Hello,

We sell household cleaning goods to pet owners, and we want a reusable pet hair roller: a hand tool that lifts hair from sofas, bedding and car seats. Our customers are tired of throwing away sticky sheets, so it must need no adhesive sheets and no power. We expect to sell 300,000 a year.

It should pick up on both the push and the pull, without being lifted or turned round, over a path at least 140 mm wide. People will hold the handle anywhere from 10 to 35 degrees to the cloth. The hair should collect inside, and nobody should have to pick the working surface clean.

To empty it, the thumb of the hand that holds it should release the hair store with no more than 12 N. Fingers need an opening of at least 130 by 30 mm. No tools, please.

It lives in a drawer or on a hook: no side over 215 mm, no more than 100 mm high with the head flat on the cloth, and under 220 g. It must hang on an 8 mm peg.

A normal push is 10 to 20 N. It must also take 50 N, even when one edge of the head carries it all, and 15 N of drag from the cloth. It will be rinsed under the tap, so nothing may rust, and it will be dropped 1 m onto hard floors.

Regards

The designer's answer:

**1. What the strokes ask for**

Hair lifts when slanted pile is dragged across cloth with its tips leading. One pad therefore works in one direction only, and the brief wants both.

- A drum that turns freely would roll with the cloth and comb nothing.
- Two fixed pads with opposed pile would both lie on the cloth, one always dragging the wrong way, and both would need picking clean.

I choose a half drum that rocks 80 degrees between two stops, with a pad on each flank. The cloth swings it over at each change of stroke. The pads are 166 mm long, against the 140 mm asked.

**2. Making the cloth turn the drum**

Two flexible blades stand between the pads and reach 27 mm from the axis, 7 mm beyond the pile. They catch the cloth, swing the drum, then sweep behind the working pad. They are TPE, so that they can fold.

At the stop, a lug on each end of the drum meets the edge of a dip in the head's cheek. With 15 N at the blade tips, a lug at about 17.75 mm radius sees 15 × 27 / 17.75 = 23 N if it carries everything. Its root is 5 by 2.9 mm. Even with the force at its tip, 3.2 mm out, bending is 23 × 3.2 / 12.1 = 6 MPa.

**3. Cleaning the pads without fingers**

A strip of pile cloth lies against each pad. As the pad swings out, the strip pulls off its hair; the next inward swing carries that hair into the drum's hollow.

A fixed strip would stand off as soon as the pile wore. So each strip sits on a hinged arm, pressed inward by a torsion spring of 0.7 mm wire, wound 65 degrees:

- Torque: E d⁴ θ / (64 D N) = 193,000 × 0.24 × 1.134 / (64 × 4.8 × 6.55) = 26 N mm.
- Force at the strip, on a 16 mm lever: 1.6 N.
- Drag to reverse the drum: 2 × 1.6 × 20 / 27 = 2.4 N at the blade tips with a pile friction of 1, and 3.3 N at 1.4. Much stronger springs would make the drum slow to change over.

The arm can follow the pile by 2.5 degrees, or 0.7 mm. Then ears at its ends land on ribs of the cheeks, with its lip still 0.35 mm off the hard drum. Pad and strip overlap by at least 7 degrees at either stop, so their cut edges never butt.

**4. Holding the head at the right height**

Two 43 mm wheels carry the hand's push. On the drum's axis they would hold the 40 mm pile 1.5 mm off firm cloth. I set their axis 1.9 mm back, which leaves the pile 0.4 mm proud.

The handle is raked 22 degrees, the middle of the range asked. The arms' soles slope up by 20 degrees, and the head can tip about 17 degrees forward before a sole reaches below the pile. Tipped back, the rear humps of the cheeks get there first, at about 15 degrees. That gives handle angles of 7 to 39 degrees. A 35 degree rake would raise the handle by 74 × (tan 35 − tan 22) = 22 mm at 105 mm behind the drum's axis, and break the 100 mm height limit.

**5. Carrying 50 N through a slim neck**

A separate head would put a joint at the neck, where bending is greatest. Instead, front and rear walls, cheeks, roof and the upper half of the handle are one ABS moulding. A baffle behind the bin, tied to the rear wall by zigzag braces, stiffens the head against twist. The baffle also closes the bin along the rear arm's hinge.

The handle's finger side is a separate cover, so that the inside can be moulded and the latch fitted. Four ribbed pins and a snap hook hold it.

**6. Emptying with one thumb**

The roof has a 152 by 34 mm window under a hinged lid, which also covers the wheels. A spring throws the lid open by up to 99 degrees. At 150 degrees of winding it gives 19 N mm, against about 9 N mm of lid weight.

The latch is an acetal rocker on top of the neck. Its nose hooks 1.4 mm over the lid's ledge, nearly in line with the pivot, so the lid's pull hardly turns it. Its spring rises from 4.4 to about 5.9 N. With that on a 12.7 mm lever and the thumb, square to the middle of the button's face, on 15.8 mm, the press ends at 4.7 N. At the button's front edge, on 8.6 mm, it ends at 8.7 N.

**7. Making 300,000 a year**

- **Body:** moulded ABS. A slide at each cheek forms the drum's bearing, the wheel ring's bore and the undersides of the arm catches.
- **Handle cover, lid:** moulded ABS. Windows round the lid's hinge pins avoid slides.
- **Drum:** moulded ABS, cored from its open side, with a slide at each end for stub and lug.
- **Arms:** moulded ABS, parted through their pins. One mould serves front and rear.
- **Wheels, button:** moulded acetal, which runs easily on ABS.
- **Blades:** moulded TPE, parted on the middle plane so that the stud barbs draw.
- **Pads, strips:** bought nylon pile cloth, die cut, with the lean marked.
- **Springs:** wound from stainless wire, because of rinsing.

**8. Putting it together**

1. Glue the pads into the drum, pile leaning away from the blades. Pull the blades' studs through its wall.
2. Glue a strip into each arm, pile leaning toward the bin, and slide on its spring.
3. Push the drum down the cheeks' grooves until its stubs snap home.
4. Swing the blades away from each arm's side in turn, and press that arm into its cradles until the prongs catch.
5. Snap on the wheels.
6. Fit the lid's spring, then snap in the lid, held open, and shut it.
7. Hold the lid shut, lay in the button and its spring, and press on the handle cover.
8. Try both stops, the latch and the pick-up on a test cloth.

**9. Check against the brief**

| Target | Verdict |
|---|---|
| 300,000 a year | Moulding suits it, but the output isn't shown: cavities, cycle times and assembly time have to be worked out |
| No adhesive sheets, no power | Met: pile cloth, and a drum that the stroke itself turns |
| Both strokes, no lifting | Worked out at 2.4 to 3.3 N to reverse; to be tested on real cloths under the normal push of 10 to 20 N |
| Path of 140 mm | Met: 166 mm pads |
| Handle at 10 to 35 degrees | Met for the pile: 7 to 39 degrees. Not met for the blades on firm, flat cloth: at 35 degrees a trailing tip reaches 27 × cos 53 = 16 mm below the axis, against the pile's 20, and 10 degrees is much the same on the other stroke. Longer blades or a smaller swing must be worked out, then tested at 10 and 35 degrees |
| Hair inside, surface cleans itself | To be tested |
| Release within 12 N | Met: 4.7 N at the middle, 8.7 N at the front edge, before friction |
| Opening of 130 × 30 mm, no tools | Met at the roof: 152 × 34 mm. The drum's own mouth is 32 mm wide, and faces the window squarely only at mid-swing. At a stop it shows 32 × cos 40 = 24.5 mm, which misses the 30: the opening lid must turn the drum to mid-swing, or the buyer must be asked whether turning it by hand will do |
| No side over 215 mm | Met: 193.5 mm across the head |
| Height of 100 mm | Met: 88 mm |
| Under 220 g | Met: 195 g |
| 8 mm peg | Met: 11.7 mm hole |
| 15 N drag | Met at the lugs: 6 MPa, where ABS yields at about 40; the hold of the blades' studs is to be tested |
| 50 N on one edge | Estimated 25 to 32 MPa at the neck, against a yield of about 40; to be tested. The pins and ears of a loaded arm are still to be calculated |
| Rinsing | Stainless springs, no other metal; the glue is to be tested |
| 1 m drop | To be tested, above all whether the arms stay in |

Trade-offs and open points:

- A hard push on one sole squeezes the pile and stiffens the drum while it lasts.
- On a hard, flat surface the trailing blades reach down on both strokes only when the head is within a few degrees of level. Soft cloth yields to them; for firm cloth this stays open, as the table says.
- The drum's bearings are ABS on ABS, so their wear stays open: a long run of strokes must show whether the drum needs another plastic.
- Held upside down, the lid opens to an estimated 86 degrees.

design.py (build123d, millimetres) builds the pieces and their assembly, and ends with product, the parts list, where each made piece names the folder of its shop programs. Its other words: bodies: what moves as one, the first standing still; joins: how the copies of a body hold; joints: a tree, each at 0 in the pose drawn; stops: copies that meet at the end of a range; springs: their two ends; order: each copy with the way it comes from, and how far; show: about six seconds of the product at work; stands: false if it is held, hung or bolted down; yearly: how many are made in a year; spec: the ratings, loads, sizes and flows of such a product; turn: leaves its place by turning. Part 1 of 2:

FILE: design.py
"""Pet hair roller: a rocking drum with pile pads, two sprung cleaning arms, and a bin under a latched lid."""
from functools import cache
from math import acos, atan2, cos, degrees, hypot, radians, sin, tan

from build123d import *

# The origin is on the drum's axis: x along the drum, -y along the handle, +z toward the cloth.
WALL, RIB, PLAY, FIT, SEAL = 2, 1.4, 0.3, 0.15, 0.5  # FIT: play a side in a bearing; SEAL: the gap along an arm's hinge
DRAFT, RIB_DRAFT, EDGE_R = 1, 0.5, 1
HIGH, DEEP, FAR = 20, -45, 150  # beyond the head

# Head
FRONT_Y, REAR_Y, FRONT_RIM, REAR_RIM = 30.5, -31, 4, 10
TOP_Z, FRONT_R, REAR_R = -33, 26, 19
REAR_WALL, DOME_INSET, STEP_Y = 2.4, 2.5, -18  # the roof steps down under the lid
WINDOW_X, WINDOW_Y = 76, (-15, 19)
BAFFLE_T, BAFFLE_END, SILL_Z, BRACE_T, BRACE_Z = 1.8, -12, -7.5, 1.2, -11  # the bin's rear wall, and the braces behind it
CHEEK_IN, CHEEK_OUT, CHEEK_BEAD, HUMP_Y, HUMP_Z, DIP_R = 85.4, 87.7, 0.7, 18, 15, 15.5
RIB_PITCH, RIB_COUNT, RIB_TIP, RIB_Y, LONG_RIB_X = 17.7, 8, 1, -27, 79.5
RING_R, RING_WALL, RING_BARB, FINGER_W, FINGER_TAPER = 6.5, 1, 0.35, 2.4, 3  # the wheel's seat; its fingers taper, to bend evenly
WHEEL_R, WHEEL_W, WHEEL_X, WHEEL_WALL = 21.5, 4, 88.5, 1.5
WHEEL_Z, HUB_BOSS = -1.9, 0.5  # the wheels stand back, so that the pile reaches the cloth

# Drum, pads and blades; angles count from the blades
DRUM_HALF, DRUM_R, BED_R, SWING = 84.3, 19.5, 18, 40
BORE_R, DRUM_RIM, PARTITION_X, LUG_W, LUG_END = 16, -4, 27.5, 5, 87.5
STUB_R, STUB_END, STUB_BEVEL, CATCH, THRUST_W, END_PLAY = 3, 87.9, 0.9, 1.5, 11, 0.5  # the drum's bearings
PAD_L, PAD_T, PAD_ARC, PAD_CORNER = 166, 2, (13, 101), 3.5  # a pad never leaves its strip
BLADE_X, BLADE_L, BLADE_R, BLADE_ROOT, BLADE_TIP = 41.3, 75, 27, 2.2, 1.4
FOOT_L, FOOT_W, FOOT_T = 80, 5.5, 1.3
STUD_R, STUD_COUNT, STUD_PITCH, STUD_BARB, STUD_TAIL_R, STUD_L = 1.5, 5, 17.5, 0.5, 1.1, 11

# Arms, drawn turned by ARM_TILT so that the sole lies along y
ARM_HALF, ARM_IN, ARM_OUT, ARM_TILT = 84.8, 20.8, 23.1, 20
LIP_ANGLE, FACET, SOLE_END, SOLE_T, SOLE_R, SOLE_CORNER = 25, (10, 20.5), (18.5, 20.5), 1.8, 80, 2.5
PIVOT_R, BAR_R, PIN_R, PIN_END, PLATE_HALF, NOTCH_X, NOTCH_Z = 24, 2, 1.7, 82, 81.5, (-72.3, 77.8), 8.3
PRONG_W, PRONG_T, PRONG_ROOT, PRONG_BARB, PIN_TOOTH = 2.6, 1.5, -19, 1.35, 1.6  # the snap over an arm's pin
REST_RIB_X, REST_RIB_T, REST_RIB_Z, EAR_T, EAR_Z = 82.7, 1.6, 10.8, 1.5, 8.5  # the arm's inner stop
ARM_SINK, ARM_LIFT = 2.5, 9.7  # degrees that an arm can follow the pile as it wears, and lift away from it
STRIP_L, STRIP_T, STRIP_ARC, STRIP_CORNER = 162, 1.5, (34, 62), 1
WIRE, COIL_R, COIL_PITCH, COIL_TURNS, COIL_X, PRELOAD = 0.7, 2.4, 0.75, 6, 72.9, 65
ARM_LEG, ARM_LEG_ANGLE, CROOK, CROOK_ANGLE, WALL_LEG, WALL_LEG_ANGLE, TOE, KNEE_R = 9, 21.8, 4, 35, 6, 5.6, 4, 1.4

# Lid
LID_HALF, LID_WALL, LID_CORNER, LID_RIM, BEVEL_X, BEVEL_ANGLE = 96.5, 1.7, 10, -0.3, 87.8, 42  # the bevels run straight to the rim
CAP_RIM = [(29, LID_RIM), (15, 8), (10, 8), (6, 13), (-6, 13), (-10, 8)]  # y, z of the end caps' edge
HINGE_Y, HINGE_Z, HINGE_X, HINGE_L, HINGE_R, KNUCKLE_R, SKIRT_Y, SADDLE_W = 30.5, -2, 66, 25, 1.6, 4.1, 36.2, 2.5
HINGE_WINDOW_Z, HINGE_WALL, SADDLE_DEPTH, REST_X, REST_Y = -16, 1.2, 7, 82, 18
PIN_BARB, BARB_Z, HINGE_BARB_L, CLIP_Y, CLIP_Z = 0.5, 1.4, 3.6, (2.2, 3.3), (-1, 2.7)  # the snap over a hinge pin
LID_COIL_Y, LID_COIL_Z, LID_STUB_L, RECESS = 30.6, -6.5, 8, 0.7  # the lid's spring lies behind the right hinge pin
LID_WIRE, LID_COIL_R, LID_PITCH, LID_COILS, LID_PRELOAD = 0.6, 2.15, 0.65, 12, 150
LID_LEG, LID_LEG_ANGLE, BODY_LEG, BODY_LEG_ANGLE = 17, 34.7, 7.5, 14.3

# Handle: rows of y, half width, and height from the seam
SEAM_Z, SEAM_SLOPE, GRIP_WALL, LIP, LIP_Y = TOP_Z + REAR_R, 22, 2.2, 1.2, -40  # raked, so that the head lies level in a natural grip
GRIP, TAIL, COVER_H = [(-51, 14.9), (-66, 15.9), (-84, 17.3), (-105, 18.2)], 41, 11.3
COVER_ROWS = [(-30, 20.5, 20.5), (-33, 18.8, 18.8), (-36, 16.5, 15.8), (-39, 15.3, 13.7), (-44, 14.8, 12.1)] + [(*row, COVER_H) for row in GRIP]
BODY_ROWS = [(-18.5, 25.5, 22.6), (-27, 25.5, 19.2), (-31, 22.7, 17.6), (-33.5, 18.8, 16.8), (-38, 15.6, 15.9), (-43, 14.9, 15.4)]
BODY_ROWS += [(*row, high) for row, high in zip(GRIP, (15.2, 14.8, 14.2, 13.6))]  # heights
HOLLOW_Y, HOLLOW_PITCH, HOLLOW_DEPTH, HOLLOW_R, HOLLOW_HALF = -82.3, 21.5, 3.5, 17, 33
HOLE_Y, HOLE_R, HOLE_LAND, HOLE_FLARE, HOLE_WALL = -129, 5.8, 3.2, 14, 1.5
CROSS_RIBS = (-72, -93, -114)
PEGS = [(-8.6, -43), (8.6, -43), (0, CROSS_RIBS[0]), (0, CROSS_RIBS[-1])]
PEG_R, PEG_L, PEG_TIGHT, BOSS_R = 1.25, 5.5, 0.4, 2.4
COVER_Y, HOOK_W, HOOK_Z, HOOK_BARB = REAR_Y - 0.35, 5, -23.3, 1.3  # the cover's snap hook

# Latch
BUTTON_HALF, BUTTON_WALL, BUTTON_R, BUTTON_SWING, THUMB_Z, THUMB_SLOPE = 5.7, 1.6, 26, 11, -32.4, 30
ROCKER_Y, ROCKER_Z, ROCKER_R, SADDLE_X = -35.3, -17.6, 1.6, 7
TONGUE_END, TONGUE_HALF, LEDGE_Y, LEDGE_Z, LEDGE_HALF, NOSE_Z, LATCH, SLOT_END = (-32, -31.6), 5.3, -35.5, -28.5, 3.2, -28.7, 1.4, -52
HEEL_Y, HEEL_Z, POST_Y, POST_R, POST_Z, STOP_Z, SEAT_Z = -61.5, -33, -48, 1.6, -23, -21.5, -30
SPRING_D, SPRING_WIRE, SPRING_COILS, SPRING_FITTED, SPRING_FREE = 5.5, 0.5, 7, 14, 21

FLOOR = 66.5  # the drum's axis above the handle's crown
SIDES = (-1, 1)


def lean(height, angle=DRAFT):
    return height * tan(radians(angle))


def polar(radius, angle):
    """(y, z) at an angle from +z toward +y."""
    return radius * sin(radians(angle)), radius * cos(radians(angle))


def seam_z(y):
    return SEAM_Z + lean(y - REAR_Y, SEAM_SLOPE)


def wall_y(z):
    """The inside of the front wall, and the edge of the rear ribs opposite."""
    return FRONT_Y - DOME_INSET - WALL + lean(z - HINGE_Z)


PIVOT_Y, PIVOT_Z = polar(PIVOT_R, 90 + ARM_TILT)
PAD_R, CRADLE_X, RING_END = BED_R + PAD_T, RIB_COUNT * RIB_PITCH / 2, WHEEL_X + WHEEL_W + HUB_BOSS + 1.1
PRONG_X, PRONG_Y, PRONG_Z = LONG_RIB_X - RIB / 2, PIVOT_Y - PIN_R - FIT, PIVOT_Z + PIN_R + FIT  # the corner under the barb
EAR_Y = PRONG_Y + REST_RIB_T - lean(REST_RIB_Z - PRONG_Z, RIB_DRAFT) + lean(REST_RIB_Z - PIVOT_Z, ARM_SINK)
LID_STUB_X = HINGE_X - HINGE_L / 2 + SADDLE_W
TURNS = [Rot(0, 0, 0), Rot(0, 0, 180)]  # front, rear
SEAM = Plane((0, REAR_Y, SEAM_Z), x_dir=(1, 0, 0), z_dir=(0, *polar(1, -SEAM_SLOPE)))


def side_view(*points):
    with BuildSketch(Plane.YZ) as view:
        with BuildLine():
            Polyline(*points, close=True)
        make_face()
    return Sketch([face if face.normal_at().X > 0 else -face for face in view.sketch.faces()])


def band(y0, y1, z0=DEEP, z1=HIGH, draft=0):
    """A rectangle in the side view; with draft it narrows toward z1."""
    step = lean(abs(z1 - z0), draft)
    return side_view((y0, z0), (y1, z0), (y1 - step, z1), (y0 + step, z1))


def disc(radius, y=0, z=0):
    return Sketch([Face(Wire.make_circle(radius, Plane.YZ.shift_origin((0, y, z))))])


def bar(view, half, x=0):
    """A side view drawn out to half its length each way."""
    with BuildPart() as solid:
        extrude(view, half, both=True)
    return Pos(x, 0, 0) * solid.part


def plate(view, half, level, grows=0, x=0):
    """The same with draft: half holds at that level, and grows toward +z (1) or -z (-1), or is widest there (0)."""
    levels = (DEEP - 1, HIGH + 1) if grows else (DEEP - 1, level, HIGH + 1)
    edge = [(half + lean(grows * (z - level) or -abs(z - level), RIB_DRAFT), z) for z in levels]
    with BuildPart() as solid:
        extrude(view, half + 1, both=True)
        with BuildSketch(Plane.XZ):
            Polygon(*edge, *[(-u, z) for u, z in edge[::-1]], align=None)
        extrude(amount=FAR, both=True, mode=Mode.INTERSECT)
    return Pos(x, 0, 0) * solid.part


def post(x, y, tip, root, radius):
    """A round post with draft, of that radius at its tip."""
    height = abs(root - tip)
    return Solid.make_cone(radius, radius + lean(height, RIB_DRAFT), height, Plane((x, y, tip), z_dir=(0, 0, root - tip)))


def turned(axis, *points):
    """A half section in the XZ plane, revolved."""
    with BuildPart() as solid:
        with BuildSketch(Plane.XZ):
            with BuildLine():
                Polyline(*points, close=True)
            make_face()
        revolve(axis=axis)
    return solid.part


def both_ends(solid):
    return [solid, solid.mirror(Plane.YZ)]


def loaf(inset, bevel=0, rear_draft=DRAFT):
    """The head's side view, set in all round by inset, and at the top and rear by bevel."""
    front, rear, top = FRONT_Y - inset, REAR_Y + inset + bevel, TOP_Z + inset + bevel
    with BuildSketch(Plane.YZ) as view:
        Polygon((front + lean(HIGH - HINGE_Z), HIGH), (rear - lean(HIGH - SEAM_Z, rear_draft), HIGH),
                (rear + lean(SEAM_Z - top, rear_draft), top), (front - lean(HINGE_Z - top), top), align=None)
        for end, radius in ((0, REAR_R), (-1, FRONT_R)):
            fillet(view.vertices().group_by(Axis.Y)[0].sort_by(Axis.X)[end], radius - inset - bevel)
    return view.sketch


@cache
def grip(side, wall=0):
    """Half of the handle: side -1 the body's, 1 the cover's. With wall, the room in it, which reaches past the seam."""
    rows, past = COVER_ROWS if side > 0 else BODY_ROWS, (LIP + PLAY if wall else 0)
    guide, rake, stations, sections = Edge.make_spline([Vector(row) for row in rows]), lean(side, SEAM_SLOPE), [], []
    for k in range(26):
        (y, half, high), (dy, dw, dh) = guide @ (k / 26), guide % (k / 26)
        stations.append((y, half - wall * hypot(1, dw / dy), high - wall * hypot(1, dh / dy + rake)))
    y, half, high = rows[-1]
    for angle in (0, 6, 12, 18, 25, 32, 39, 46, 54, 62, 70, 78, 86):  # the rounded tail
        along, across = polar(1, angle)
        stations.append((y - (TAIL - wall) * along, (half - wall) * across ** 0.85, (high - wall * hypot(1, rake)) * across ** 0.75))
    for y, half, high in stations:
        poles = [(half, 0), (half - high / 20, 0.8), (0.8 * half, 1.2)]
        poles += [(-x, up) for x, up in poles[::-1]]
        poles = [Vector(x, y, seam_z(y) + side * (up * (high + past) - past)) for x, up in poles]
        sections.append(Wire([Edge.make_bezier(*poles), Edge.make_line(poles[-1], poles[0])]))
    return Solid.make_loft(sections)


def lip(inset, play=0):
    """The step in the handle's seam that locates the cover."""
    base = grip(1, inset).faces().sort_by(SortBy.AREA)[-2]
    with BuildPart() as step:
        add(Solid.extrude(Pos(0, 0, PLAY - play) * Face(base.outer_wire()), (0, 0, LIP + 1)))
        split(bisect_by=Plane.XZ.offset(-LIP_Y - play))
    return step.part


def rebate():
    return lip(GRIP_WALL / 2 - 0.1, 0.2)


def hanging_hole(side, wall=0):
    radius, past, flare = HOLE_R + wall, 4, 18
    waist = radius + lean(HOLE_LAND + past)
    section = [(0, -past), (radius, -past), (waist, HOLE_LAND), (waist + lean(flare - HOLE_LAND, HOLE_FLARE), flare), (0, flare)]
    return Pos(0, HOLE_Y, seam_z(HOLE_Y)) * turned(Axis.Z, *[(r, z * side) for r, z in section])


def finger_hollows(wall=0):
    with BuildPart() as barrel:
        with BuildSketch():
            Ellipse(HOLLOW_HALF + wall, HOLLOW_R + wall)
            split(bisect_by=Plane.XZ)
        revolve(axis=Axis.X)
    places = [Pos(0, y, seam_z(y) + COVER_H) for y in (HOLLOW_Y - HOLLOW_PITCH, HOLLOW_Y, HOLLOW_Y + HOLLOW_PITCH)]
    return [place * Rot(SEAM_SLOPE, 0, 0) * Pos(0, 0, HOLLOW_R - HOLLOW_DEPTH) * barrel.part for place in places]


def cross_rib(y, tip, root):
    half = RIB / 2
    return bar(band(y - half, y + half, tip, root, -RIB_DRAFT), HIGH)


def web(start, end, top, thick):
    """A wall with draft between two points of the plan, from the roof up to top."""
    run = Vector(end) - Vector(start)
    return Pos(Vector(start) + run / 2) * Rot(0, 0, degrees(atan2(run.Y, run.X))) * bar(band(-thick / 2, thick / 2, top, DEEP, -RIB_DRAFT), run.length / 2)


def rear_beam():
    """The baffle shuts the bin along the rear arm's hinge; zigzag braces tie it to the rear wall against twist."""
    inner, outer = -PIVOT_Y + BAR_R + SEAL + BAFFLE_T / 2, REAR_Y + REAR_WALL / 2
    nodes = [(k * RIB_PITCH / 2, inner if k % 2 else outer) for k in range(1, RIB_COUNT + 1)]
    with BuildPart() as beam:
        add([web(start, end, BRACE_Z, BRACE_T) for start, end in zip(nodes, nodes[1:])])
        add(web((CRADLE_X, inner), (CHEEK_IN + 1, BAFFLE_END), SILL_Z, BAFFLE_T))
        mirror(about=Plane.YZ)
        add([web((-CRADLE_X, inner), (CRADLE_X, inner), SILL_Z, BAFFLE_T), web((0, inner), (0, outer), BRACE_Z, BAFFLE_T)])
        add(bar(disc(PAD_R + 2 * PLAY), FAR), mode=Mode.SUBTRACT)
    return beam.part


def arm_seat(rim):
    """At one end of an arm: the long rib that stops it outward, and under the arm its cradle, its prong and the rib that stops it inward."""
    seat, back, barb = BAR_R + FIT, PRONG_Y - PRONG_T, PRONG_Y + PRONG_BARB
    cradle = band(PIVOT_Y - seat - RIB, -REAR_Y, SILL_Z, DEEP, -RIB_DRAFT) - disc(seat, PIVOT_Y, PIVOT_Z) - band(PIVOT_Y - seat, PIVOT_Y + seat, PIVOT_Z)
    prong = side_view((back - lean(PRONG_Z - DEEP, RIB_DRAFT), DEEP), (PRONG_Y + 0.1, DEEP), (PRONG_Y + 0.1, PRONG_Z), (barb, PRONG_Z), (barb, PRONG_Z + 0.4),
                      (PRONG_Y, PRONG_Z + 2.5), (back, PRONG_Z + 2.5), (back, PRONG_Z)) - disc(PAD_R + PLAY)
    foot, rest = (band(PRONG_Y, PRONG_Y + REST_RIB_T, *span) for span in ((PRONG_ROOT, DEEP, -RIB_DRAFT), (PRONG_Z, REST_RIB_Z, RIB_DRAFT)))
    with BuildPart() as ribs:
        add(plate(band(PIVOT_Y + seat, FRONT_Y + WALL, PIVOT_Z, rim, RIB_DRAFT) + band(PIVOT_Y + seat, FRONT_Y + WALL, PIVOT_Z, DEEP, -RIB_DRAFT), RIB / 2, rim, -1, LONG_RIB_X))
        add([plate(cradle, RIB / 2, PIVOT_Z, -1, CRADLE_X), plate(prong, PRONG_W / 2, PRONG_Z, -1, PRONG_X + PRONG_W / 2)])
        add([plate(foot, 4, PRONG_ROOT, -1, PRONG_X + 4.2), plate(rest, 2, PRONG_Z, -1, REST_RIB_X + 2)])
    return ribs.part


def cheek_cores():
    """What a side slide forms: the drum's bearing, the bore and slits of the wheel's ring, and the room under the prongs' barbs."""
    bore, slit, length = RING_R - RING_WALL, FINGER_W / 2 + 0.5, RING_END - CHEEK_OUT
    with BuildPart() as cores:
        with BuildSketch(Plane.YZ.offset(CHEEK_OUT)):
            with Locations((0, WHEEL_Z + slit), (0, WHEEL_Z - slit)):
                Rectangle(3 * RING_R, 1)
        extrude(amount=length, taper=-RIB_DRAFT)
        add(bar(disc(RING_R + FIT + PLAY, 0, WHEEL_Z), RING_END), mode=Mode.INTERSECT)
        add(Pos(0, 0, WHEEL_Z) * turned(Axis.X, (CHEEK_OUT, 0), (CHEEK_OUT, bore), (RING_END, bore + lean(length, FINGER_TAPER)), (RING_END, 0)))
        add(bar(disc(STUB_R + FIT), WALL, CHEEK_IN + 1))
        with BuildSketch(Plane.YZ.offset(PRONG_X - PLAY)):
            with GridLocations(2 * PRONG_Y + REST_RIB_T, 0, 2, 1), Locations((0, PRONG_Z)):
                Rectangle(REST_RIB_T, PRONG_Z - PRONG_ROOT, align=(Align.CENTER, Align.MAX))
        extrude(amount=RING_END - PRONG_X + PLAY, taper=-RIB_DRAFT)
    return cores.part


def latch_slot():
    """The opening for button and tongue, and the notch that the cover's hook catches in."""
    sill = LEDGE_Z + WALL
    slot = band(SLOT_END, WINDOW_Y[0] + 1, DEEP, sill)
    return plate(slot, BUTTON_HALF + 0.2, sill, -1) + bar(band(REAR_Y - 1, REAR_Y + 4, DEEP, HOOK_Z + 0.25), HOOK_W / 2 + PLAY)


def button_way():
    """The slot's rear end follows the button's round back."""
    return bar(disc(BUTTON_R + 2 * PLAY, ROCKER_Y, ROCKER_Z) & band(HEEL_Y, SLOT_END, DEEP, HEEL_Z + 1), BUTTON_HALF + PLAY)


def knuckle():
    """Two deep saddles for the lid's pin, joined by a springy bar with a barb."""
    seat, face, (inner, outer), (low, mouth) = HINGE_R + FIT, FRONT_Y - DOME_INSET - HINGE_Y - 1, CLIP_Y, CLIP_Z
    gusset = side_view((face, 0), (KNUCKLE_R, 0), (KNUCKLE_R - 0.1, -SADDLE_DEPTH / 2), (0, -SADDLE_DEPTH), (face, -SADDLE_DEPTH - 1))
    saddle = (disc(KNUCKLE_R) & band(0, FAR, 0, mouth)) + band(face, 0, 0, mouth) + gusset - disc(seat) - band(-seat, seat, 0, HIGH, -DRAFT)
    barb = side_view((inner + 0.1, BARB_Z), (HINGE_R - PIN_BARB, BARB_Z), (HINGE_R - PIN_BARB, BARB_Z + 0.2), (inner, mouth), (inner + 0.1, mouth))
    with BuildPart() as clip:  # the saddles are open over the pin, which could not be put in otherwise
        add(both_ends(plate(saddle, SADDLE_W / 2, 0, 0, (HINGE_L - SADDLE_W) / 2)))
        add([bar(disc(KNUCKLE_R) & band(inner, outer, low, mouth), HINGE_L / 2 - 1), bar(barb, HINGE_BARB_L / 2)])
    return Pos(HINGE_X, HINGE_Y, HINGE_Z) * clip.part


def wheel_ring():
    """The ring that a wheel runs on; two fingers cut from it carry barbs."""
    back, crest = WHEEL_X + WHEEL_W + HUB_BOSS + 0.2, RING_R + FIT + RING_BARB
    with BuildPart() as ring:
        add(turned(Axis.X, (back, 0), (back, crest), (back + 0.2, crest), (RING_END, RING_R), (RING_END, 0)))
        Box(2 * FAR, FAR, FINGER_W - PLAY, mode=Mode.INTERSECT)
        add(turned(Axis.X, (CHEEK_OUT - 1, 0), (CHEEK_OUT - 1, RING_R + 1 + PLAY), (CHEEK_OUT + PLAY, RING_R), (RING_END, RING_R), (RING_END, 0)))
    return Pos(0, 0, WHEEL_Z) * ring.part


def drum_ways():
    """A groove in each cheek leads a stub of the drum to its hole; its mouth is ramped, so that the cheeks spread."""
    floor, mouth = STUB_END - CATCH, STUB_END - STUB_BEVEL
    with BuildPart() as ways:
        with BuildSketch(Plane.XZ):
            Polygon((0, 0), (floor, 0), (floor + 0.1, REAR_RIM), (mouth, DIP_R), (mouth, HIGH), (0, HIGH), align=None)
            mirror(about=Plane.YZ)
        extrude(amount=THRUST_W, both=True)
        add(bar(band(-STUB_R - 0.05, STUB_R + 0.05, 0, HIGH, -RIB_DRAFT), FAR), mode=Mode.INTERSECT)
    return ways.part

@cache
def make_body():
    """Front and rear wall, cheeks, the roof with the bin's window, and the upper half of the handle."""
    front, apex = FRONT_Y - DOME_INSET, -LUG_W / 2 / sin(radians(SWING))
    with BuildSketch(Plane.YZ) as cheek:  # two humps, and between them the dip whose edges stop the drum
        with BuildLine():
            nose = (front - lean(FRONT_RIM + 1 - HINGE_Z), FRONT_RIM + 1)
            Polyline((REAR_Y - 1, REAR_RIM), (REAR_Y - 1, DEEP), (FRONT_Y, DEEP), (FRONT_Y, HINGE_Z), (front, HINGE_Z), nose)
            RadiusArc(nose, (HUMP_Y, HUMP_Z), -10.5)
            Line((HUMP_Y, HUMP_Z), (-HUMP_Y, HUMP_Z))
            RadiusArc((-HUMP_Y, HUMP_Z), (REAR_Y - 1, REAR_RIM), -23)
        make_face()
        Polygon((0, apex), (lean(HIGH - apex, SWING), HIGH), (-lean(HIGH - apex, SWING), HIGH), align=None, mode=Mode.SUBTRACT)
        fillet(cheek.vertices().group_by(Axis.Y)[-1].filter_by_position(Axis.X, 1 - HUMP_Y, HUMP_Y - 1), 4)
        Circle(DIP_R)
    outline = (loaf(DOME_INSET) + (loaf(-CHEEK_BEAD, rear_draft=-DRAFT) & band(DEEP, STEP_Y))) & cheek.sketch
    inside = loaf(DOME_INSET + WALL) + (loaf(REAR_WALL) & band(DEEP, STEP_Y - RIB)) + [band(0, FAR, FRONT_RIM), band(-FAR, 0, REAR_RIM)]
    rib = side_view((REAR_Y, REAR_RIM), (RIB_Y, REAR_RIM), (-wall_y(WALL), WALL), (-wall_y(DEEP), DEEP), (REAR_Y, DEEP))
    bulkhead = side_view((REAR_Y - lean(SEAM_Z - DEEP), DEEP), (REAR_Y + lean(HIGH - SEAM_Z), HIGH),
                         (REAR_Y + REAR_WALL - lean(HIGH - SEAM_Z), HIGH), (REAR_Y + REAR_WALL + lean(SEAM_Z - DEEP), DEEP))
    saddle = band(CROSS_RIBS[0], REAR_Y + 1) - disc(ROCKER_R + FIT, ROCKER_Y, ROCKER_Z) - band(ROCKER_Y - ROCKER_R - FIT, ROCKER_Y + ROCKER_R + FIT, ROCKER_Z)
    sill = band(PIVOT_Y + BAR_R + SEAL, FAR, SILL_Z, DEEP, -RIB_DRAFT)  # shuts the bin along the front arm's hinge
    thrust = band(-THRUST_W / 2, THRUST_W / 2, 0, DEEP, -RIB_DRAFT)  # lengthens the drum's bearing and takes its end
    recess = band(0, FAR, DEEP, LID_COIL_Z) - loaf(DOME_INSET + RECESS)  # holds the legs of the lid's spring
    with BuildPart() as room:
        add(grip(-1, GRIP_WALL))  # the handle's inside
        add([bar(bulkhead, FAR), bar(band(STEP_Y - WALL, 0), FAR), hanging_hole(-1, HOLE_WALL)], mode=Mode.SUBTRACT)
        add([cross_rib(y, seam_z(y) + 1, seam_z(y) - HIGH) for y in CROSS_RIBS] + [cross_rib(HEEL_Y + 1, HEEL_Z, DEEP)], mode=Mode.SUBTRACT)
        add([plate(saddle, RIB / 2, ROCKER_Z, -1, side * SADDLE_X) for side in SIDES], mode=Mode.SUBTRACT)  # these ribs also brace the neck
        add([post(x, y, seam_z(y) + 1, seam_z(y) - HIGH, BOSS_R) for x, y in PEGS], mode=Mode.SUBTRACT)
        add([post(x, y, seam_z(y) - HIGH, seam_z(y) - LIP - 1, PEG_R - 0.35) & grip(-1, GRIP_WALL) for x, y in PEGS])
        add([plate(inside, CHEEK_IN, 0, 1), drum_ways()])
        add([plate(rib, RIB_TIP / 2, REAR_RIM, -1, (k - (RIB_COUNT - 1) / 2) * RIB_PITCH) for k in range(RIB_COUNT)], mode=Mode.SUBTRACT)
        add(plate(rib & band(-FAR, 0, DEEP, 0), RIB / 2, PIVOT_Z, -1, CRADLE_X), mode=Mode.SUBTRACT)  # seats the rear spring's toe
        add([rear_beam(), bar(sill, CRADLE_X), *both_ends(plate(thrust, 1, 0, -1, DRUM_HALF + END_PLAY + 1))], mode=Mode.SUBTRACT)
        for turn, rim in zip(TURNS, (FRONT_RIM, REAR_RIM)):
            add(both_ends(turn * arm_seat(rim)), mode=Mode.SUBTRACT)
    with BuildPart() as body:
        add(plate(outline, CHEEK_OUT, WHEEL_Z))
        humps = body.edges().filter_by(lambda edge: abs(edge.center().X) > CHEEK_IN and edge.bounding_box().max.Z > REAR_RIM + 3)
        fillet(humps.filter_by(lambda edge: abs(edge.center().Y) > LUG_W), EDGE_R)
        add(bar(band(DEEP, STEP_Y) - loaf(0, rear_draft=-DRAFT), CHEEK_IN), mode=Mode.SUBTRACT)  # the cheeks stand proud of the rear wall
        add([grip(-1), *both_ends(bar(loaf(LID_WALL + 0.2) & band(0, REST_Y, DEEP, SEAM_Z), RIB / 2, REST_X))])  # two ribs carry a hand on the lid
        add(room.part, mode=Mode.SUBTRACT)
        add([rebate(), hanging_hole(-1), latch_slot(), button_way()], mode=Mode.SUBTRACT)
        with Locations(*[(x, y, seam_z(y)) for x, y in PEGS]):
            Cylinder(PEG_R, 2 * (LIP + PEG_L + PLAY), mode=Mode.SUBTRACT)
        add([bar(band(*WINDOW_Y, DEEP, SEAM_Z), WINDOW_X), plate(recess, 5, LID_COIL_Z, -1, LID_STUB_X + 5.2)], mode=Mode.SUBTRACT)
        add(both_ends(knuckle()) + both_ends(wheel_ring()))
        add(bar(disc(HINGE_R, LID_COIL_Y, LID_COIL_Z), (LID_STUB_L + 1) / 2, LID_STUB_X + (LID_STUB_L - 1) / 2))  # carries the lid's spring
        add(both_ends(cheek_cores()), mode=Mode.SUBTRACT)
    return body.part


def cover_front(wall=0):
    """What lies ahead of the cover's front wall."""
    return bar(band(COVER_Y - wall + lean(SEAM_Z - HOOK_Z, RIB_DRAFT), FAR, HOOK_Z, HIGH, -RIB_DRAFT), FAR)


def peg():
    """A pin with a lead-in and six crush ribs, which at their root stand PEG_TIGHT over its socket's size."""
    core, crest, tip = PEG_R - 0.1, PEG_R + PEG_TIGHT / 2, -LIP - PEG_L - 1
    with BuildPart() as pin:
        with BuildSketch():
            Circle(core)
            with PolarLocations(core - 0.2, 6):
                RegularPolygon(crest - core + 0.2, 4)
        extrude(amount=-tip, dir=(0, 0, -1), taper=RIB_DRAFT)
        add(turned(Axis.Z, (0, tip), (core - PLAY, tip), (crest + PLAY, tip + 2), (crest + PLAY, 0), (0, 0)), mode=Mode.INTERSECT)
    return pin.part


@cache
def make_handle_cover():
    """The finger side of the handle; it shuts the button's saddles and seats its spring."""
    seat = SEAT_Z + SPRING_FITTED
    hook = side_view((COVER_Y - RIB, SEAM_Z + 1), (COVER_Y + PLAY, SEAM_Z + 1), (COVER_Y + PLAY, HOOK_Z), (COVER_Y + HOOK_BARB, HOOK_Z),
                     (COVER_Y + HOOK_BARB, HOOK_Z - 0.5), (COVER_Y - PLAY, HOOK_Z - 2.8), (COVER_Y - RIB + 0.2, HOOK_Z - 2.8))
    with BuildPart() as room:
        add(grip(1, GRIP_WALL))
        add([cover_front(WALL), hanging_hole(1, HOLE_WALL), *finger_hollows(WALL)], mode=Mode.SUBTRACT)
        add([plate(band(LIP_Y + 1, REAR_Y, DEEP, HIGH, -RIB_DRAFT), RIB / 2, ROCKER_Z, 1, side * SADDLE_X) for side in SIDES], mode=Mode.SUBTRACT)
        add([cross_rib(POST_Y, seat, 0), post(0, POST_Y, seat, 0, POST_R + 0.1)], mode=Mode.SUBTRACT)
        add([post(x, y, seam_z(y) - WALL, HIGH, PEG_R + PEG_TIGHT / 2 + 0.05) for x, y in PEGS], mode=Mode.SUBTRACT)
    with BuildPart() as cover:
        add(grip(1))
        add(cover_front(), mode=Mode.SUBTRACT)
        fillet(cover.faces().sort_by(Axis.Y)[-1].edges().sort_by(SortBy.LENGTH)[-1], 1.5 * EDGE_R)
        add([lip(GRIP_WALL / 2 + 0.05), plate(hook, HOOK_W / 2, SEAM_Z, 1) - cover_front()])
        add(hanging_hole(1), mode=Mode.SUBTRACT)
        fillet(cover.faces().filter_by(GeomType.CONE).sort_by(Axis.Z)[-1].edges().filter_by(GeomType.BSPLINE), 1.5 * EDGE_R)
        add(finger_hollows(), mode=Mode.SUBTRACT)
        add(room.part, mode=Mode.SUBTRACT)
        add([Pos(x, y, seam_z(y) + 1) * peg() for x, y in PEGS] + [post(0, POST_Y, STOP_Z, seat + 1, POST_R)])
    return cover.part


def lid_plan(inset):
    """The lid's outline along the pull, with draft."""
    with BuildPart() as plan:
        with BuildSketch(Plane.XY.offset(HIGH)):
            RectangleRounded(2 * (LID_HALF - inset + lean(HIGH)), 2 * (SKIRT_Y - inset + lean(HIGH)) + 2 * HIGH, LID_CORNER - inset)
        extrude(amount=DEEP - HIGH, taper=DRAFT)
    return Pos(0, -HIGH, 0) * plan.part


def lid_dome(inset):
    """The lid's shell with its bevelled ends; with inset, the room in it."""
    start, run = BEVEL_X - lean(inset, BEVEL_ANGLE / 2), 10
    with BuildPart() as dome:
        loft([Pos(start, 0, 0) * loaf(inset), Pos(start + run, 0, 0) * loaf(inset, lean(run, BEVEL_ANGLE))], ruled=True)
        mirror(about=Plane.YZ)
        add(bar(loaf(inset), start))
        add(lid_plan(inset), mode=Mode.INTERSECT)
        fillet([edge for edge in dome.edges() if min(abs(end.X) for end in edge.vertices()) > LID_HALF - inset - 1 and edge.center().Y < 0 and edge.center().Z < HIGH - 1], 6 - inset)
    return dome.part


def lid_trough(inset):
    """The channel along the hinge, which is open to the cloth."""
    radius = SKIRT_Y - HINGE_Y + PLAY - inset
    view = disc(radius, HINGE_Y, HINGE_Z) + [band(0, HINGE_Y + radius, HINGE_Z), band(0, HINGE_Y, HINGE_Z - radius)]
    view &= band(FRONT_Y if inset else SKIRT_Y - LID_CORNER - 4, FAR, HINGE_Z - radius - 1, HIGH, -DRAFT)
    return bar(view, FAR) & lid_plan(inset)


def lid_rear():
    """Where the body's shoulder shows between the end caps."""
    return plate(band(DEEP, STEP_Y + 0.5), CHEEK_OUT + 2 * PLAY, 0, 1)


def over_pins():
    """The windows through which the cavity forms the hinge pins."""
    view = band(HINGE_Y - HINGE_R - 0.1, SKIRT_Y - HINGE_WALL, HINGE_Z, DEEP, -DRAFT) + band(HINGE_Y, SKIRT_Y, HINGE_Z - 3, DEEP)
    return both_ends(plate(view, HINGE_L / 2 + PLAY, HINGE_Z, -1, HINGE_X))


def under_pins():
    view = band(wall_y(0), HINGE_Y - HINGE_R - 0.1, HINGE_WINDOW_Z) + band(wall_y(0), SKIRT_Y - HINGE_WALL, HINGE_Z)
    return both_ends(plate(view, HINGE_L / 2 + PLAY, HINGE_Z, 1, HINGE_X))


def lid_rim():
    """What lies beyond the lid's edge."""
    with BuildSketch(Plane.YZ) as rim:
        Polygon((FAR, LID_RIM), (FAR, FAR), (-FAR, FAR), (-FAR, CAP_RIM[-1][1]), *CAP_RIM[::-1], align=None)
        fillet(rim.vertices().filter_by_position(Axis.X, -FRONT_Y, FRONT_Y), 4)
    return rim.sketch


@cache
def make_lid():
    """Covers bin and wheels; hinged at the front, latched by its tongue at the neck."""
    gap, (end_y, end_z), sill = HINGE_L / 2 + PLAY, TONGUE_END, LEDGE_Z + WALL
    tongue = side_view((STEP_Y + 4, TOP_Z + 0.1), (end_y, end_z), (end_y - 0.1, sill), (end_y + WALL - 0.1, sill), (end_y + WALL, end_z + LID_WALL), (STEP_Y + 4, TOP_Z + LID_WALL))
    ledge = side_view((end_y + 1, LEDGE_Z), (LEDGE_Y, LEDGE_Z), (LEDGE_Y, LEDGE_Z + 0.7), (LEDGE_Y + 1.3, sill), (end_y + 1, sill))
    stiffener = side_view((end_y + 1, end_z + 1), (end_y + 1, sill), (WINDOW_Y[0], sill), (WINDOW_Y[1] / 2, TOP_Z + LID_WALL), (STEP_Y + 4, TOP_Z + 1))
    relief = side_view((FRONT_Y - DOME_INSET, HINGE_Z), (FRONT_Y, HINGE_Z + DOME_INSET), (FRONT_Y - DOME_INSET, HINGE_Z + DOME_INSET))  # clears the front wall as it swings
    with BuildPart() as lid:
        add([lid_dome(0), lid_trough(0)])
        add([lid_dome(LID_WALL), lid_rear()], mode=Mode.SUBTRACT)
        add(lid_trough(LID_WALL).cut(*both_ends(plate(band(0, FAR), gap + RIB, HINGE_Z, -1, HINGE_X))), mode=Mode.SUBTRACT)
        add([*over_pins(), *under_pins()], mode=Mode.SUBTRACT)
        add([bar(lid_rim(), FAR), bar(relief, CHEEK_OUT + 2 * PLAY)], mode=Mode.SUBTRACT)
        add(both_ends(bar(disc(HINGE_R, HINGE_Y, HINGE_Z), gap + RIB / 2, HINGE_X)))
        add([plate(tongue, TONGUE_HALF, sill), bar(ledge, LEDGE_HALF)])
        add([plate(stiffener, RIB_TIP / 2, sill, -1, k * (TONGUE_HALF - RIB_TIP)) for k in (-1, 0, 1)])
    return lid.part


def drum_room():
    return plate((disc(BORE_R) & band(-FAR, FAR, 0)) + band(-BORE_R, BORE_R, 0, DRUM_RIM - 1, -DRAFT), DRUM_HALF - WALL + 0.2, 0, -1)


def make_drum():
    """The rocking trough: beds for pads and blades outside, the bin inside."""
    land, height = polar(BED_R, PAD_ARC[0])
    bed = band(land - PLAY / 2 + lean(height - DRUM_RIM + 1), FAR, DRUM_RIM - 1, HIGH, -DRAFT) - disc(BED_R)
    with BuildPart() as drum:
        add(bar(band(-LUG_W / 2, LUG_W / 2, BORE_R + PLAY, DRUM_R - PLAY), LUG_END))  # the stop lugs
        fillet(drum.edges().filter_by(Axis.Z), EDGE_R)
        add([bar(disc(DRUM_R) & band(-FAR, FAR, DRUM_RIM), DRUM_HALF), bar(disc(STUB_R), STUB_END)])
        add(drum_room().cut(*[plate(band(-FAR, FAR, -DRUM_RIM), RIB_TIP / 2, -DRUM_RIM, 1, side * PARTITION_X) for side in SIDES]), mode=Mode.SUBTRACT)
        add([plate(view, PAD_L / 2 + 0.1, 0, 1) for view in (bed, bed.mirror(Plane.XZ))], mode=Mode.SUBTRACT)
        with BuildSketch(Plane.XZ):  # a bevel on each stub's leading side
            Polygon((STUB_END - STUB_BEVEL, -STUB_R), (STUB_END, -STUB_R), (STUB_END, 2 * STUB_BEVEL - STUB_R), align=None)
            mirror(about=Plane.YZ)
        extrude(amount=STUB_R, both=True, mode=Mode.SUBTRACT)
        add(both_ends(bar(disc(STUB_R / 2), STUB_END - DRUM_HALF, STUB_END)), mode=Mode.SUBTRACT)
        with BuildSketch(Plane.XY.offset(BED_R)):
            with GridLocations(2 * BLADE_X, 0, 2, 1):
                SlotOverall(FOOT_L + PLAY, FOOT_W + PLAY / 2)
        extrude(amount=WALL, mode=Mode.SUBTRACT)
        with Locations(*[(side * BLADE_X, 0, BED_R) for side in SIDES]), GridLocations(STUD_PITCH, 0, STUD_COUNT, 1):
            CounterSinkHole(STUD_R + 0.05, STUD_R + STUD_BARB + 0.05, 2 * WALL, 60)
    return drum.part


def make_blade():
    top, barb, end = BED_R + FOOT_T, STUD_R + STUD_BARB, BORE_R - STUD_L
    with BuildPart() as blade:
        with BuildSketch(Plane.YZ):
            Polygon((-BLADE_ROOT / 2, top), (BLADE_ROOT / 2, top), (BLADE_TIP / 2, BLADE_R), (-BLADE_TIP / 2, BLADE_R), align=None)
        extrude(amount=BLADE_L / 2, both=True)
        fillet(blade.edges().filter_by(Axis.Y).group_by(Axis.Z)[-1], 1.2)
        with BuildSketch(Plane.XY.offset(BED_R)):
            SlotOverall(FOOT_L, FOOT_W)
        extrude(amount=FOOT_T)
        fillet(blade.faces().filter_by(Axis.Z).sort_by(Axis.Z)[1].inner_wires()[0].edges(), 1.2)  # the root, where the fin folds
        with GridLocations(STUD_PITCH, 0, STUD_COUNT, 1):  # barbed studs, drawn through the drum's wall by their tails
            add(turned(Axis.Z, (0, BED_R), (STUD_R, BED_R), (STUD_R, BORE_R), (barb, BORE_R), (barb, BORE_R - 0.5), (STUD_TAIL_R, BORE_R - 3), (STUD_TAIL_R, end), (0, end)))
    return blade.part


def cloth(length, inner, thickness, arc, corner):
    """Pile cloth, bent round the drum's axis."""
    with BuildPart() as piece:
        with BuildSketch(Plane.XZ.rotated((-arc[1], 0, 0))):
            with Locations((0, inner + thickness / 2)):
                Rectangle(length, thickness)
        revolve(axis=Axis.X, revolution_arc=arc[1] - arc[0])
        fillet(piece.edges().filter_by(GeomType.LINE).group_by(SortBy.LENGTH)[0], corner)
    return piece.part


def make_pad():
    return cloth(PAD_L, BED_R, PAD_T, PAD_ARC, PAD_CORNER)


def make_strip():
    return cloth(STRIP_L, PAD_R, STRIP_T, STRIP_ARC, STRIP_CORNER)


def make_arm():
    """Holds a cleaning strip against the drum; its sole slides on the cloth."""
    bend = 90 - degrees(acos((ARM_IN + ARM_OUT) / 2 / PIVOT_R))  # from here the plate runs straight to its pin
    dy, dz = polar((ARM_OUT - ARM_IN) / 2, bend)
    under = SOLE_END[1] - SOLE_T
    root = polar(ARM_OUT, degrees(acos((under - 0.2) / ARM_OUT)))
    bed = PAD_R + STRIP_T
    ear = Rot(ARM_TILT, 0, 0) * side_view((EAR_Y, EAR_Z), (EAR_Y + EAR_T, EAR_Z), (EAR_Y + EAR_T - PLAY, EAR_Z + 3.5),
                                          (EAR_Y - 2, EAR_Z + 4.8), (EAR_Y, EAR_Z + 2.7))
    tooth = Rot(ARM_TILT, 0, 0) * band(PIVOT_Y - PIN_TOOTH, PIVOT_Y, PIVOT_Z, PIVOT_Z + PIN_TOOTH)
    with BuildPart() as arm:
        with BuildSketch(Plane.YZ) as section:
            with BuildLine():
                Line(polar(ARM_IN, LIP_ANGLE), FACET)
                RadiusArc(FACET, SOLE_END, SOLE_R)
                Polyline(SOLE_END, (SOLE_END[0], under), root)
                RadiusArc(root, polar(ARM_OUT, bend), ARM_OUT)
                Polyline(polar(ARM_OUT, bend), (PIVOT_R + dy, dz), (PIVOT_R - dy, -dz), polar(ARM_IN, bend))
                RadiusArc(polar(ARM_IN, LIP_ANGLE), polar(ARM_IN, bend), ARM_IN)
            make_face()
            fillet(section.vertices().sort_by_distance((*root, 0))[0], EDGE_R / 2)
        extrude(amount=ARM_HALF, both=True)
        fillet(arm.edges().filter_by(Axis.Z).filter_by_position(Axis.Z, under, FAR), SOLE_CORNER)
        fillet(arm.edges().filter_by(lambda edge: abs(edge.center().X) > PLATE_HALF and edge.center().Y < FACET[0]), EDGE_R)
        add(bar(disc(bed) & band(0, FAR, polar(ARM_IN, STRIP_ARC[1])[1] - FIT, polar(bed, STRIP_ARC[0])[1] + FIT), PLATE_HALF), mode=Mode.SUBTRACT)
        add([bar(band(0, FAR, DEEP, NOTCH_Z), HIGH, x + side * HIGH) for x, side in zip(NOTCH_X, SIDES)], mode=Mode.SUBTRACT)  # room for spring and prongs
        add(both_ends(bar(band(0, FAR, DEEP, under), HIGH, PLATE_HALF + HIGH)), mode=Mode.SUBTRACT)
        add(both_ends(bar(ear, 1.3, PLATE_HALF + 1.7)))  # these ears pass a push on the sole to the cheeks
        add([bar(disc(BAR_R, PIVOT_R), -NOTCH_X[0]), bar(disc(PIN_R, PIVOT_R), PIN_END)])
        add(both_ends(bar(tooth, (PIN_END - PRONG_X) / 2, (PIN_END + PRONG_X) / 2)))  # a square tooth on each pin catches flat under the prong's barb
    return arm.part


ARM_TURNS = COIL_TURNS + (180 + ARM_LEG_ANGLE - WALL_LEG_ANGLE) / 360

LID_TURNS = LID_COILS + (180 + LID_LEG_ANGLE - BODY_LEG_ANGLE) / 360


def arm_spring_path():
    """Toe, wall leg, coil about z, and arm leg, whose crook lies on the arm's back."""
    heading = 360 * ARM_TURNS + 90
    with BuildLine() as path:
        FilletPolyline((COIL_R, -WALL_LEG - KNEE_R, -TOE - KNEE_R), (COIL_R, -WALL_LEG - KNEE_R), (COIL_R, 0), radius=KNEE_R)
        coil = Helix(COIL_PITCH, COIL_PITCH * ARM_TURNS, COIL_R)
        leg = PolarLine(coil @ 1, ARM_LEG, heading)
        knee = JernArc(leg @ 1, leg % 1, KNEE_R, -CROOK_ANGLE)
        PolarLine(knee @ 1, CROOK, heading - CROOK_ANGLE)
    return path.wire()


def lid_spring_path():
    """The leg on the lid, coil about z, and the leg on the body."""
    with BuildLine() as path:
        Line((LID_COIL_R, -LID_LEG), (LID_COIL_R, 0))
        coil = Helix(LID_PITCH, LID_PITCH * LID_TURNS, LID_COIL_R)
        PolarLine(coil @ 1, BODY_LEG, 360 * LID_TURNS + 90)
    return path.wire()


def wound(path, wire):
    with BuildPart() as spring:
        with BuildSketch(Plane(path @ 0, z_dir=path % 0)):
            Circle(wire / 2)
        sweep(path=path)
    return spring.part


def make_arm_spring():
    return wound(arm_spring_path(), WIRE)


def make_lid_spring():
    return wound(lid_spring_path(), LID_WIRE)


def make_wheel():
    bore, hub, rim = RING_R + FIT, RING_R + FIT + WHEEL_WALL, WHEEL_R - WHEEL_WALL
    floor, slope = WHEEL_W - WHEEL_WALL, lean(WHEEL_W)
    with BuildPart() as wheel:  # the hub stands out on both sides, and its bore has a lead-in
        add(turned(Axis.X, (0.5, bore + slope), (-HUB_BOSS, bore + 0.6), (-HUB_BOSS, hub), (floor, hub + slope), (floor, rim - slope), (0, rim), (0, WHEEL_R),
                   (WHEEL_W, WHEEL_R - slope), (WHEEL_W, hub), (WHEEL_W + HUB_BOSS, hub - HUB_BOSS), (WHEEL_W + HUB_BOSS, bore)))
        *_, roots, outside, _ = wheel.edges().filter_by(GeomType.CIRCLE).group_by(Axis.X)
        fillet([*roots, outside.sort_by(SortBy.RADIUS)[-1]], EDGE_R / 2)
    return wheel.part


def button_pocket():
    crown = THUMB_Z + BUTTON_WALL
    view = side_view((REAR_Y, NOSE_Z), (LEDGE_Y - 1, NOSE_Z), (LEDGE_Y - 2.5, crown), (HEEL_Y, crown - lean(LEDGE_Y - 2.5 - HEEL_Y, THUMB_SLOPE)), (HEEL_Y, 0), (REAR_Y, 0))
    return plate(view & (disc(BUTTON_R - BUTTON_WALL, ROCKER_Y, ROCKER_Z) + band(HEEL_Y, 0, HEEL_Z + BUTTON_WALL)), BUTTON_HALF - BUTTON_WALL, ROCKER_Z, 1)


def make_button():
    """A rocker: pressed, it draws its nose off the lid's ledge."""
    tip, hub, under = LEDGE_Y + LATCH, ROCKER_R + 0.5, HEEL_Z + BUTTON_WALL
    view = side_view((ROCKER_Y + hub, ROCKER_Z), (tip, NOSE_Z), (tip - 0.1, NOSE_Z - 0.8), (tip - 2.6, THUMB_Z), (HEEL_Y, THUMB_Z - lean(tip - 2.6 - HEEL_Y, THUMB_SLOPE)),
                     (HEEL_Y, under), (SLOT_END - 2, under), (ROCKER_Y - 5, ROCKER_Z))
    view = (view & disc(BUTTON_R, ROCKER_Y, ROCKER_Z)) + band(HEEL_Y, SLOT_END - 2, HEEL_Z, under) + disc(hub, ROCKER_Y, ROCKER_Z)
    with BuildPart() as button:
        add([plate(view, BUTTON_HALF, ROCKER_Z), bar(disc(ROCKER_R, ROCKER_Y, ROCKER_Z), SADDLE_X + 1)])
        add(button_pocket().cut(cross_rib(POST_Y, SEAT_Z, DEEP), post(0, POST_Y, POST_Z, DEEP, POST_R)), mode=Mode.SUBTRACT)
        add(post(0, POST_Y, POST_Z, SEAT_Z, POST_R))
        add(bar(band(POST_Y - 3, POST_Y + 3, STOP_Z), POST_R + 1).rotate(Axis((0, ROCKER_Y, ROCKER_Z), (1, 0, 0)), BUTTON_SWING), mode=Mode.SUBTRACT)  # lands flat on the cover's post
    return button.part


def make_button_spring():
    with BuildPart() as spring:
        with BuildSketch():
            Circle(SPRING_D / 2)
            Circle(SPRING_D / 2 - SPRING_WIRE, mode=Mode.SUBTRACT)
        extrude(amount=SPRING_FITTED)
    return spring.part


HEAD = Pos(0, 0, FLOOR)
DRUM = HEAD * Rot(-SWING, 0, 0)
ARMS = [HEAD * turn * Rot(-ARM_TILT, 0, 0) for turn in TURNS]
COIL = Plane((-COIL_X, PIVOT_Y, PIVOT_Z), x_dir=(0, *polar(1, 90 + WALL_LEG_ANGLE)), z_dir=(-1, 0, 0)).location
COILS = [HEAD * turn * COIL for turn in TURNS]
LID_COIL = HEAD * Plane((LID_STUB_X + 1, LID_COIL_Y, LID_COIL_Z), x_dir=(0, *polar(1, 90 + LID_LEG_ANGLE)), z_dir=(1, 0, 0)).location

if __name__ == "__main__":
    pad, blade, arm, strip, spring, wheel = make_pad(), make_blade(), make_arm(), make_strip(), make_arm_spring(), make_wheel()
    assembly = Compound(children=[
        HEAD * make_body(),  # Body-1
        HEAD * make_handle_cover(),  # Handle cover-1
        HEAD * make_lid(),  # Lid-1
        LID_COIL * make_lid_spring(),  # Lid spring-1
        DRUM * make_drum(),  # Drum-1
        *[DRUM * turn * pad for turn in TURNS],  # Pad
        *[DRUM * Pos(side * BLADE_X, 0, 0) * blade for side in SIDES],  # Blade
        *[place * arm for place in ARMS],  # Arm
        *[place * strip for place in ARMS],  # Strip
        *[place * spring for place in COILS],  # Arm spring
        *[HEAD * turn * Pos(WHEEL_X, 0, WHEEL_Z) * wheel for turn in TURNS],  # Wheel
        HEAD * make_button(),  # Button-1
        HEAD * Pos(0, POST_Y, SEAT_Z) * make_button_spring(),  # Button spring-1
    ])


def at(x, y, z, place=HEAD):
    return list((place * Pos(x, y, z)).position)


def made(name, material, finish, **more):
    return {name: {"folder": name.lower().replace(" ", "_"), "material": material, "finish": finish, **more}}


def hinge(name, centre, axis=(1, 0, 0), **more):
    return {"name": name, "type": "hinge", "on": "frame", "moves": name, "at": centre, "axis": axis, **more}


WHITE, RED, GREY = "#f4f1f1 plastic", "#e8101c fabric", "#9a9089 rubber"
SKIRT = (SKIRT_Y - HINGE_Y, LID_RIM - HINGE_Z)  # the lid opens until this corner meets the front wall
LID_OPEN = round(degrees(acos((FRONT_Y - DOME_INSET - lean(FRONT_RIM) - HINGE_Y) / hypot(*SKIRT)) - atan2(SKIRT[1], SKIRT[0])), 1)
(TOE_TIP, LEG_TIP), (LID_TIP, BODY_TIP) = (sorted((path @ 0, path @ 1), key=lambda point: point.Z) for path in (arm_spring_path(), lid_spring_path()))
ARM_NAMES = ("front arm", "rear arm")

product = {
    "name": "Pet hair roller",
    "yearly": 300000,
    "stands": False,
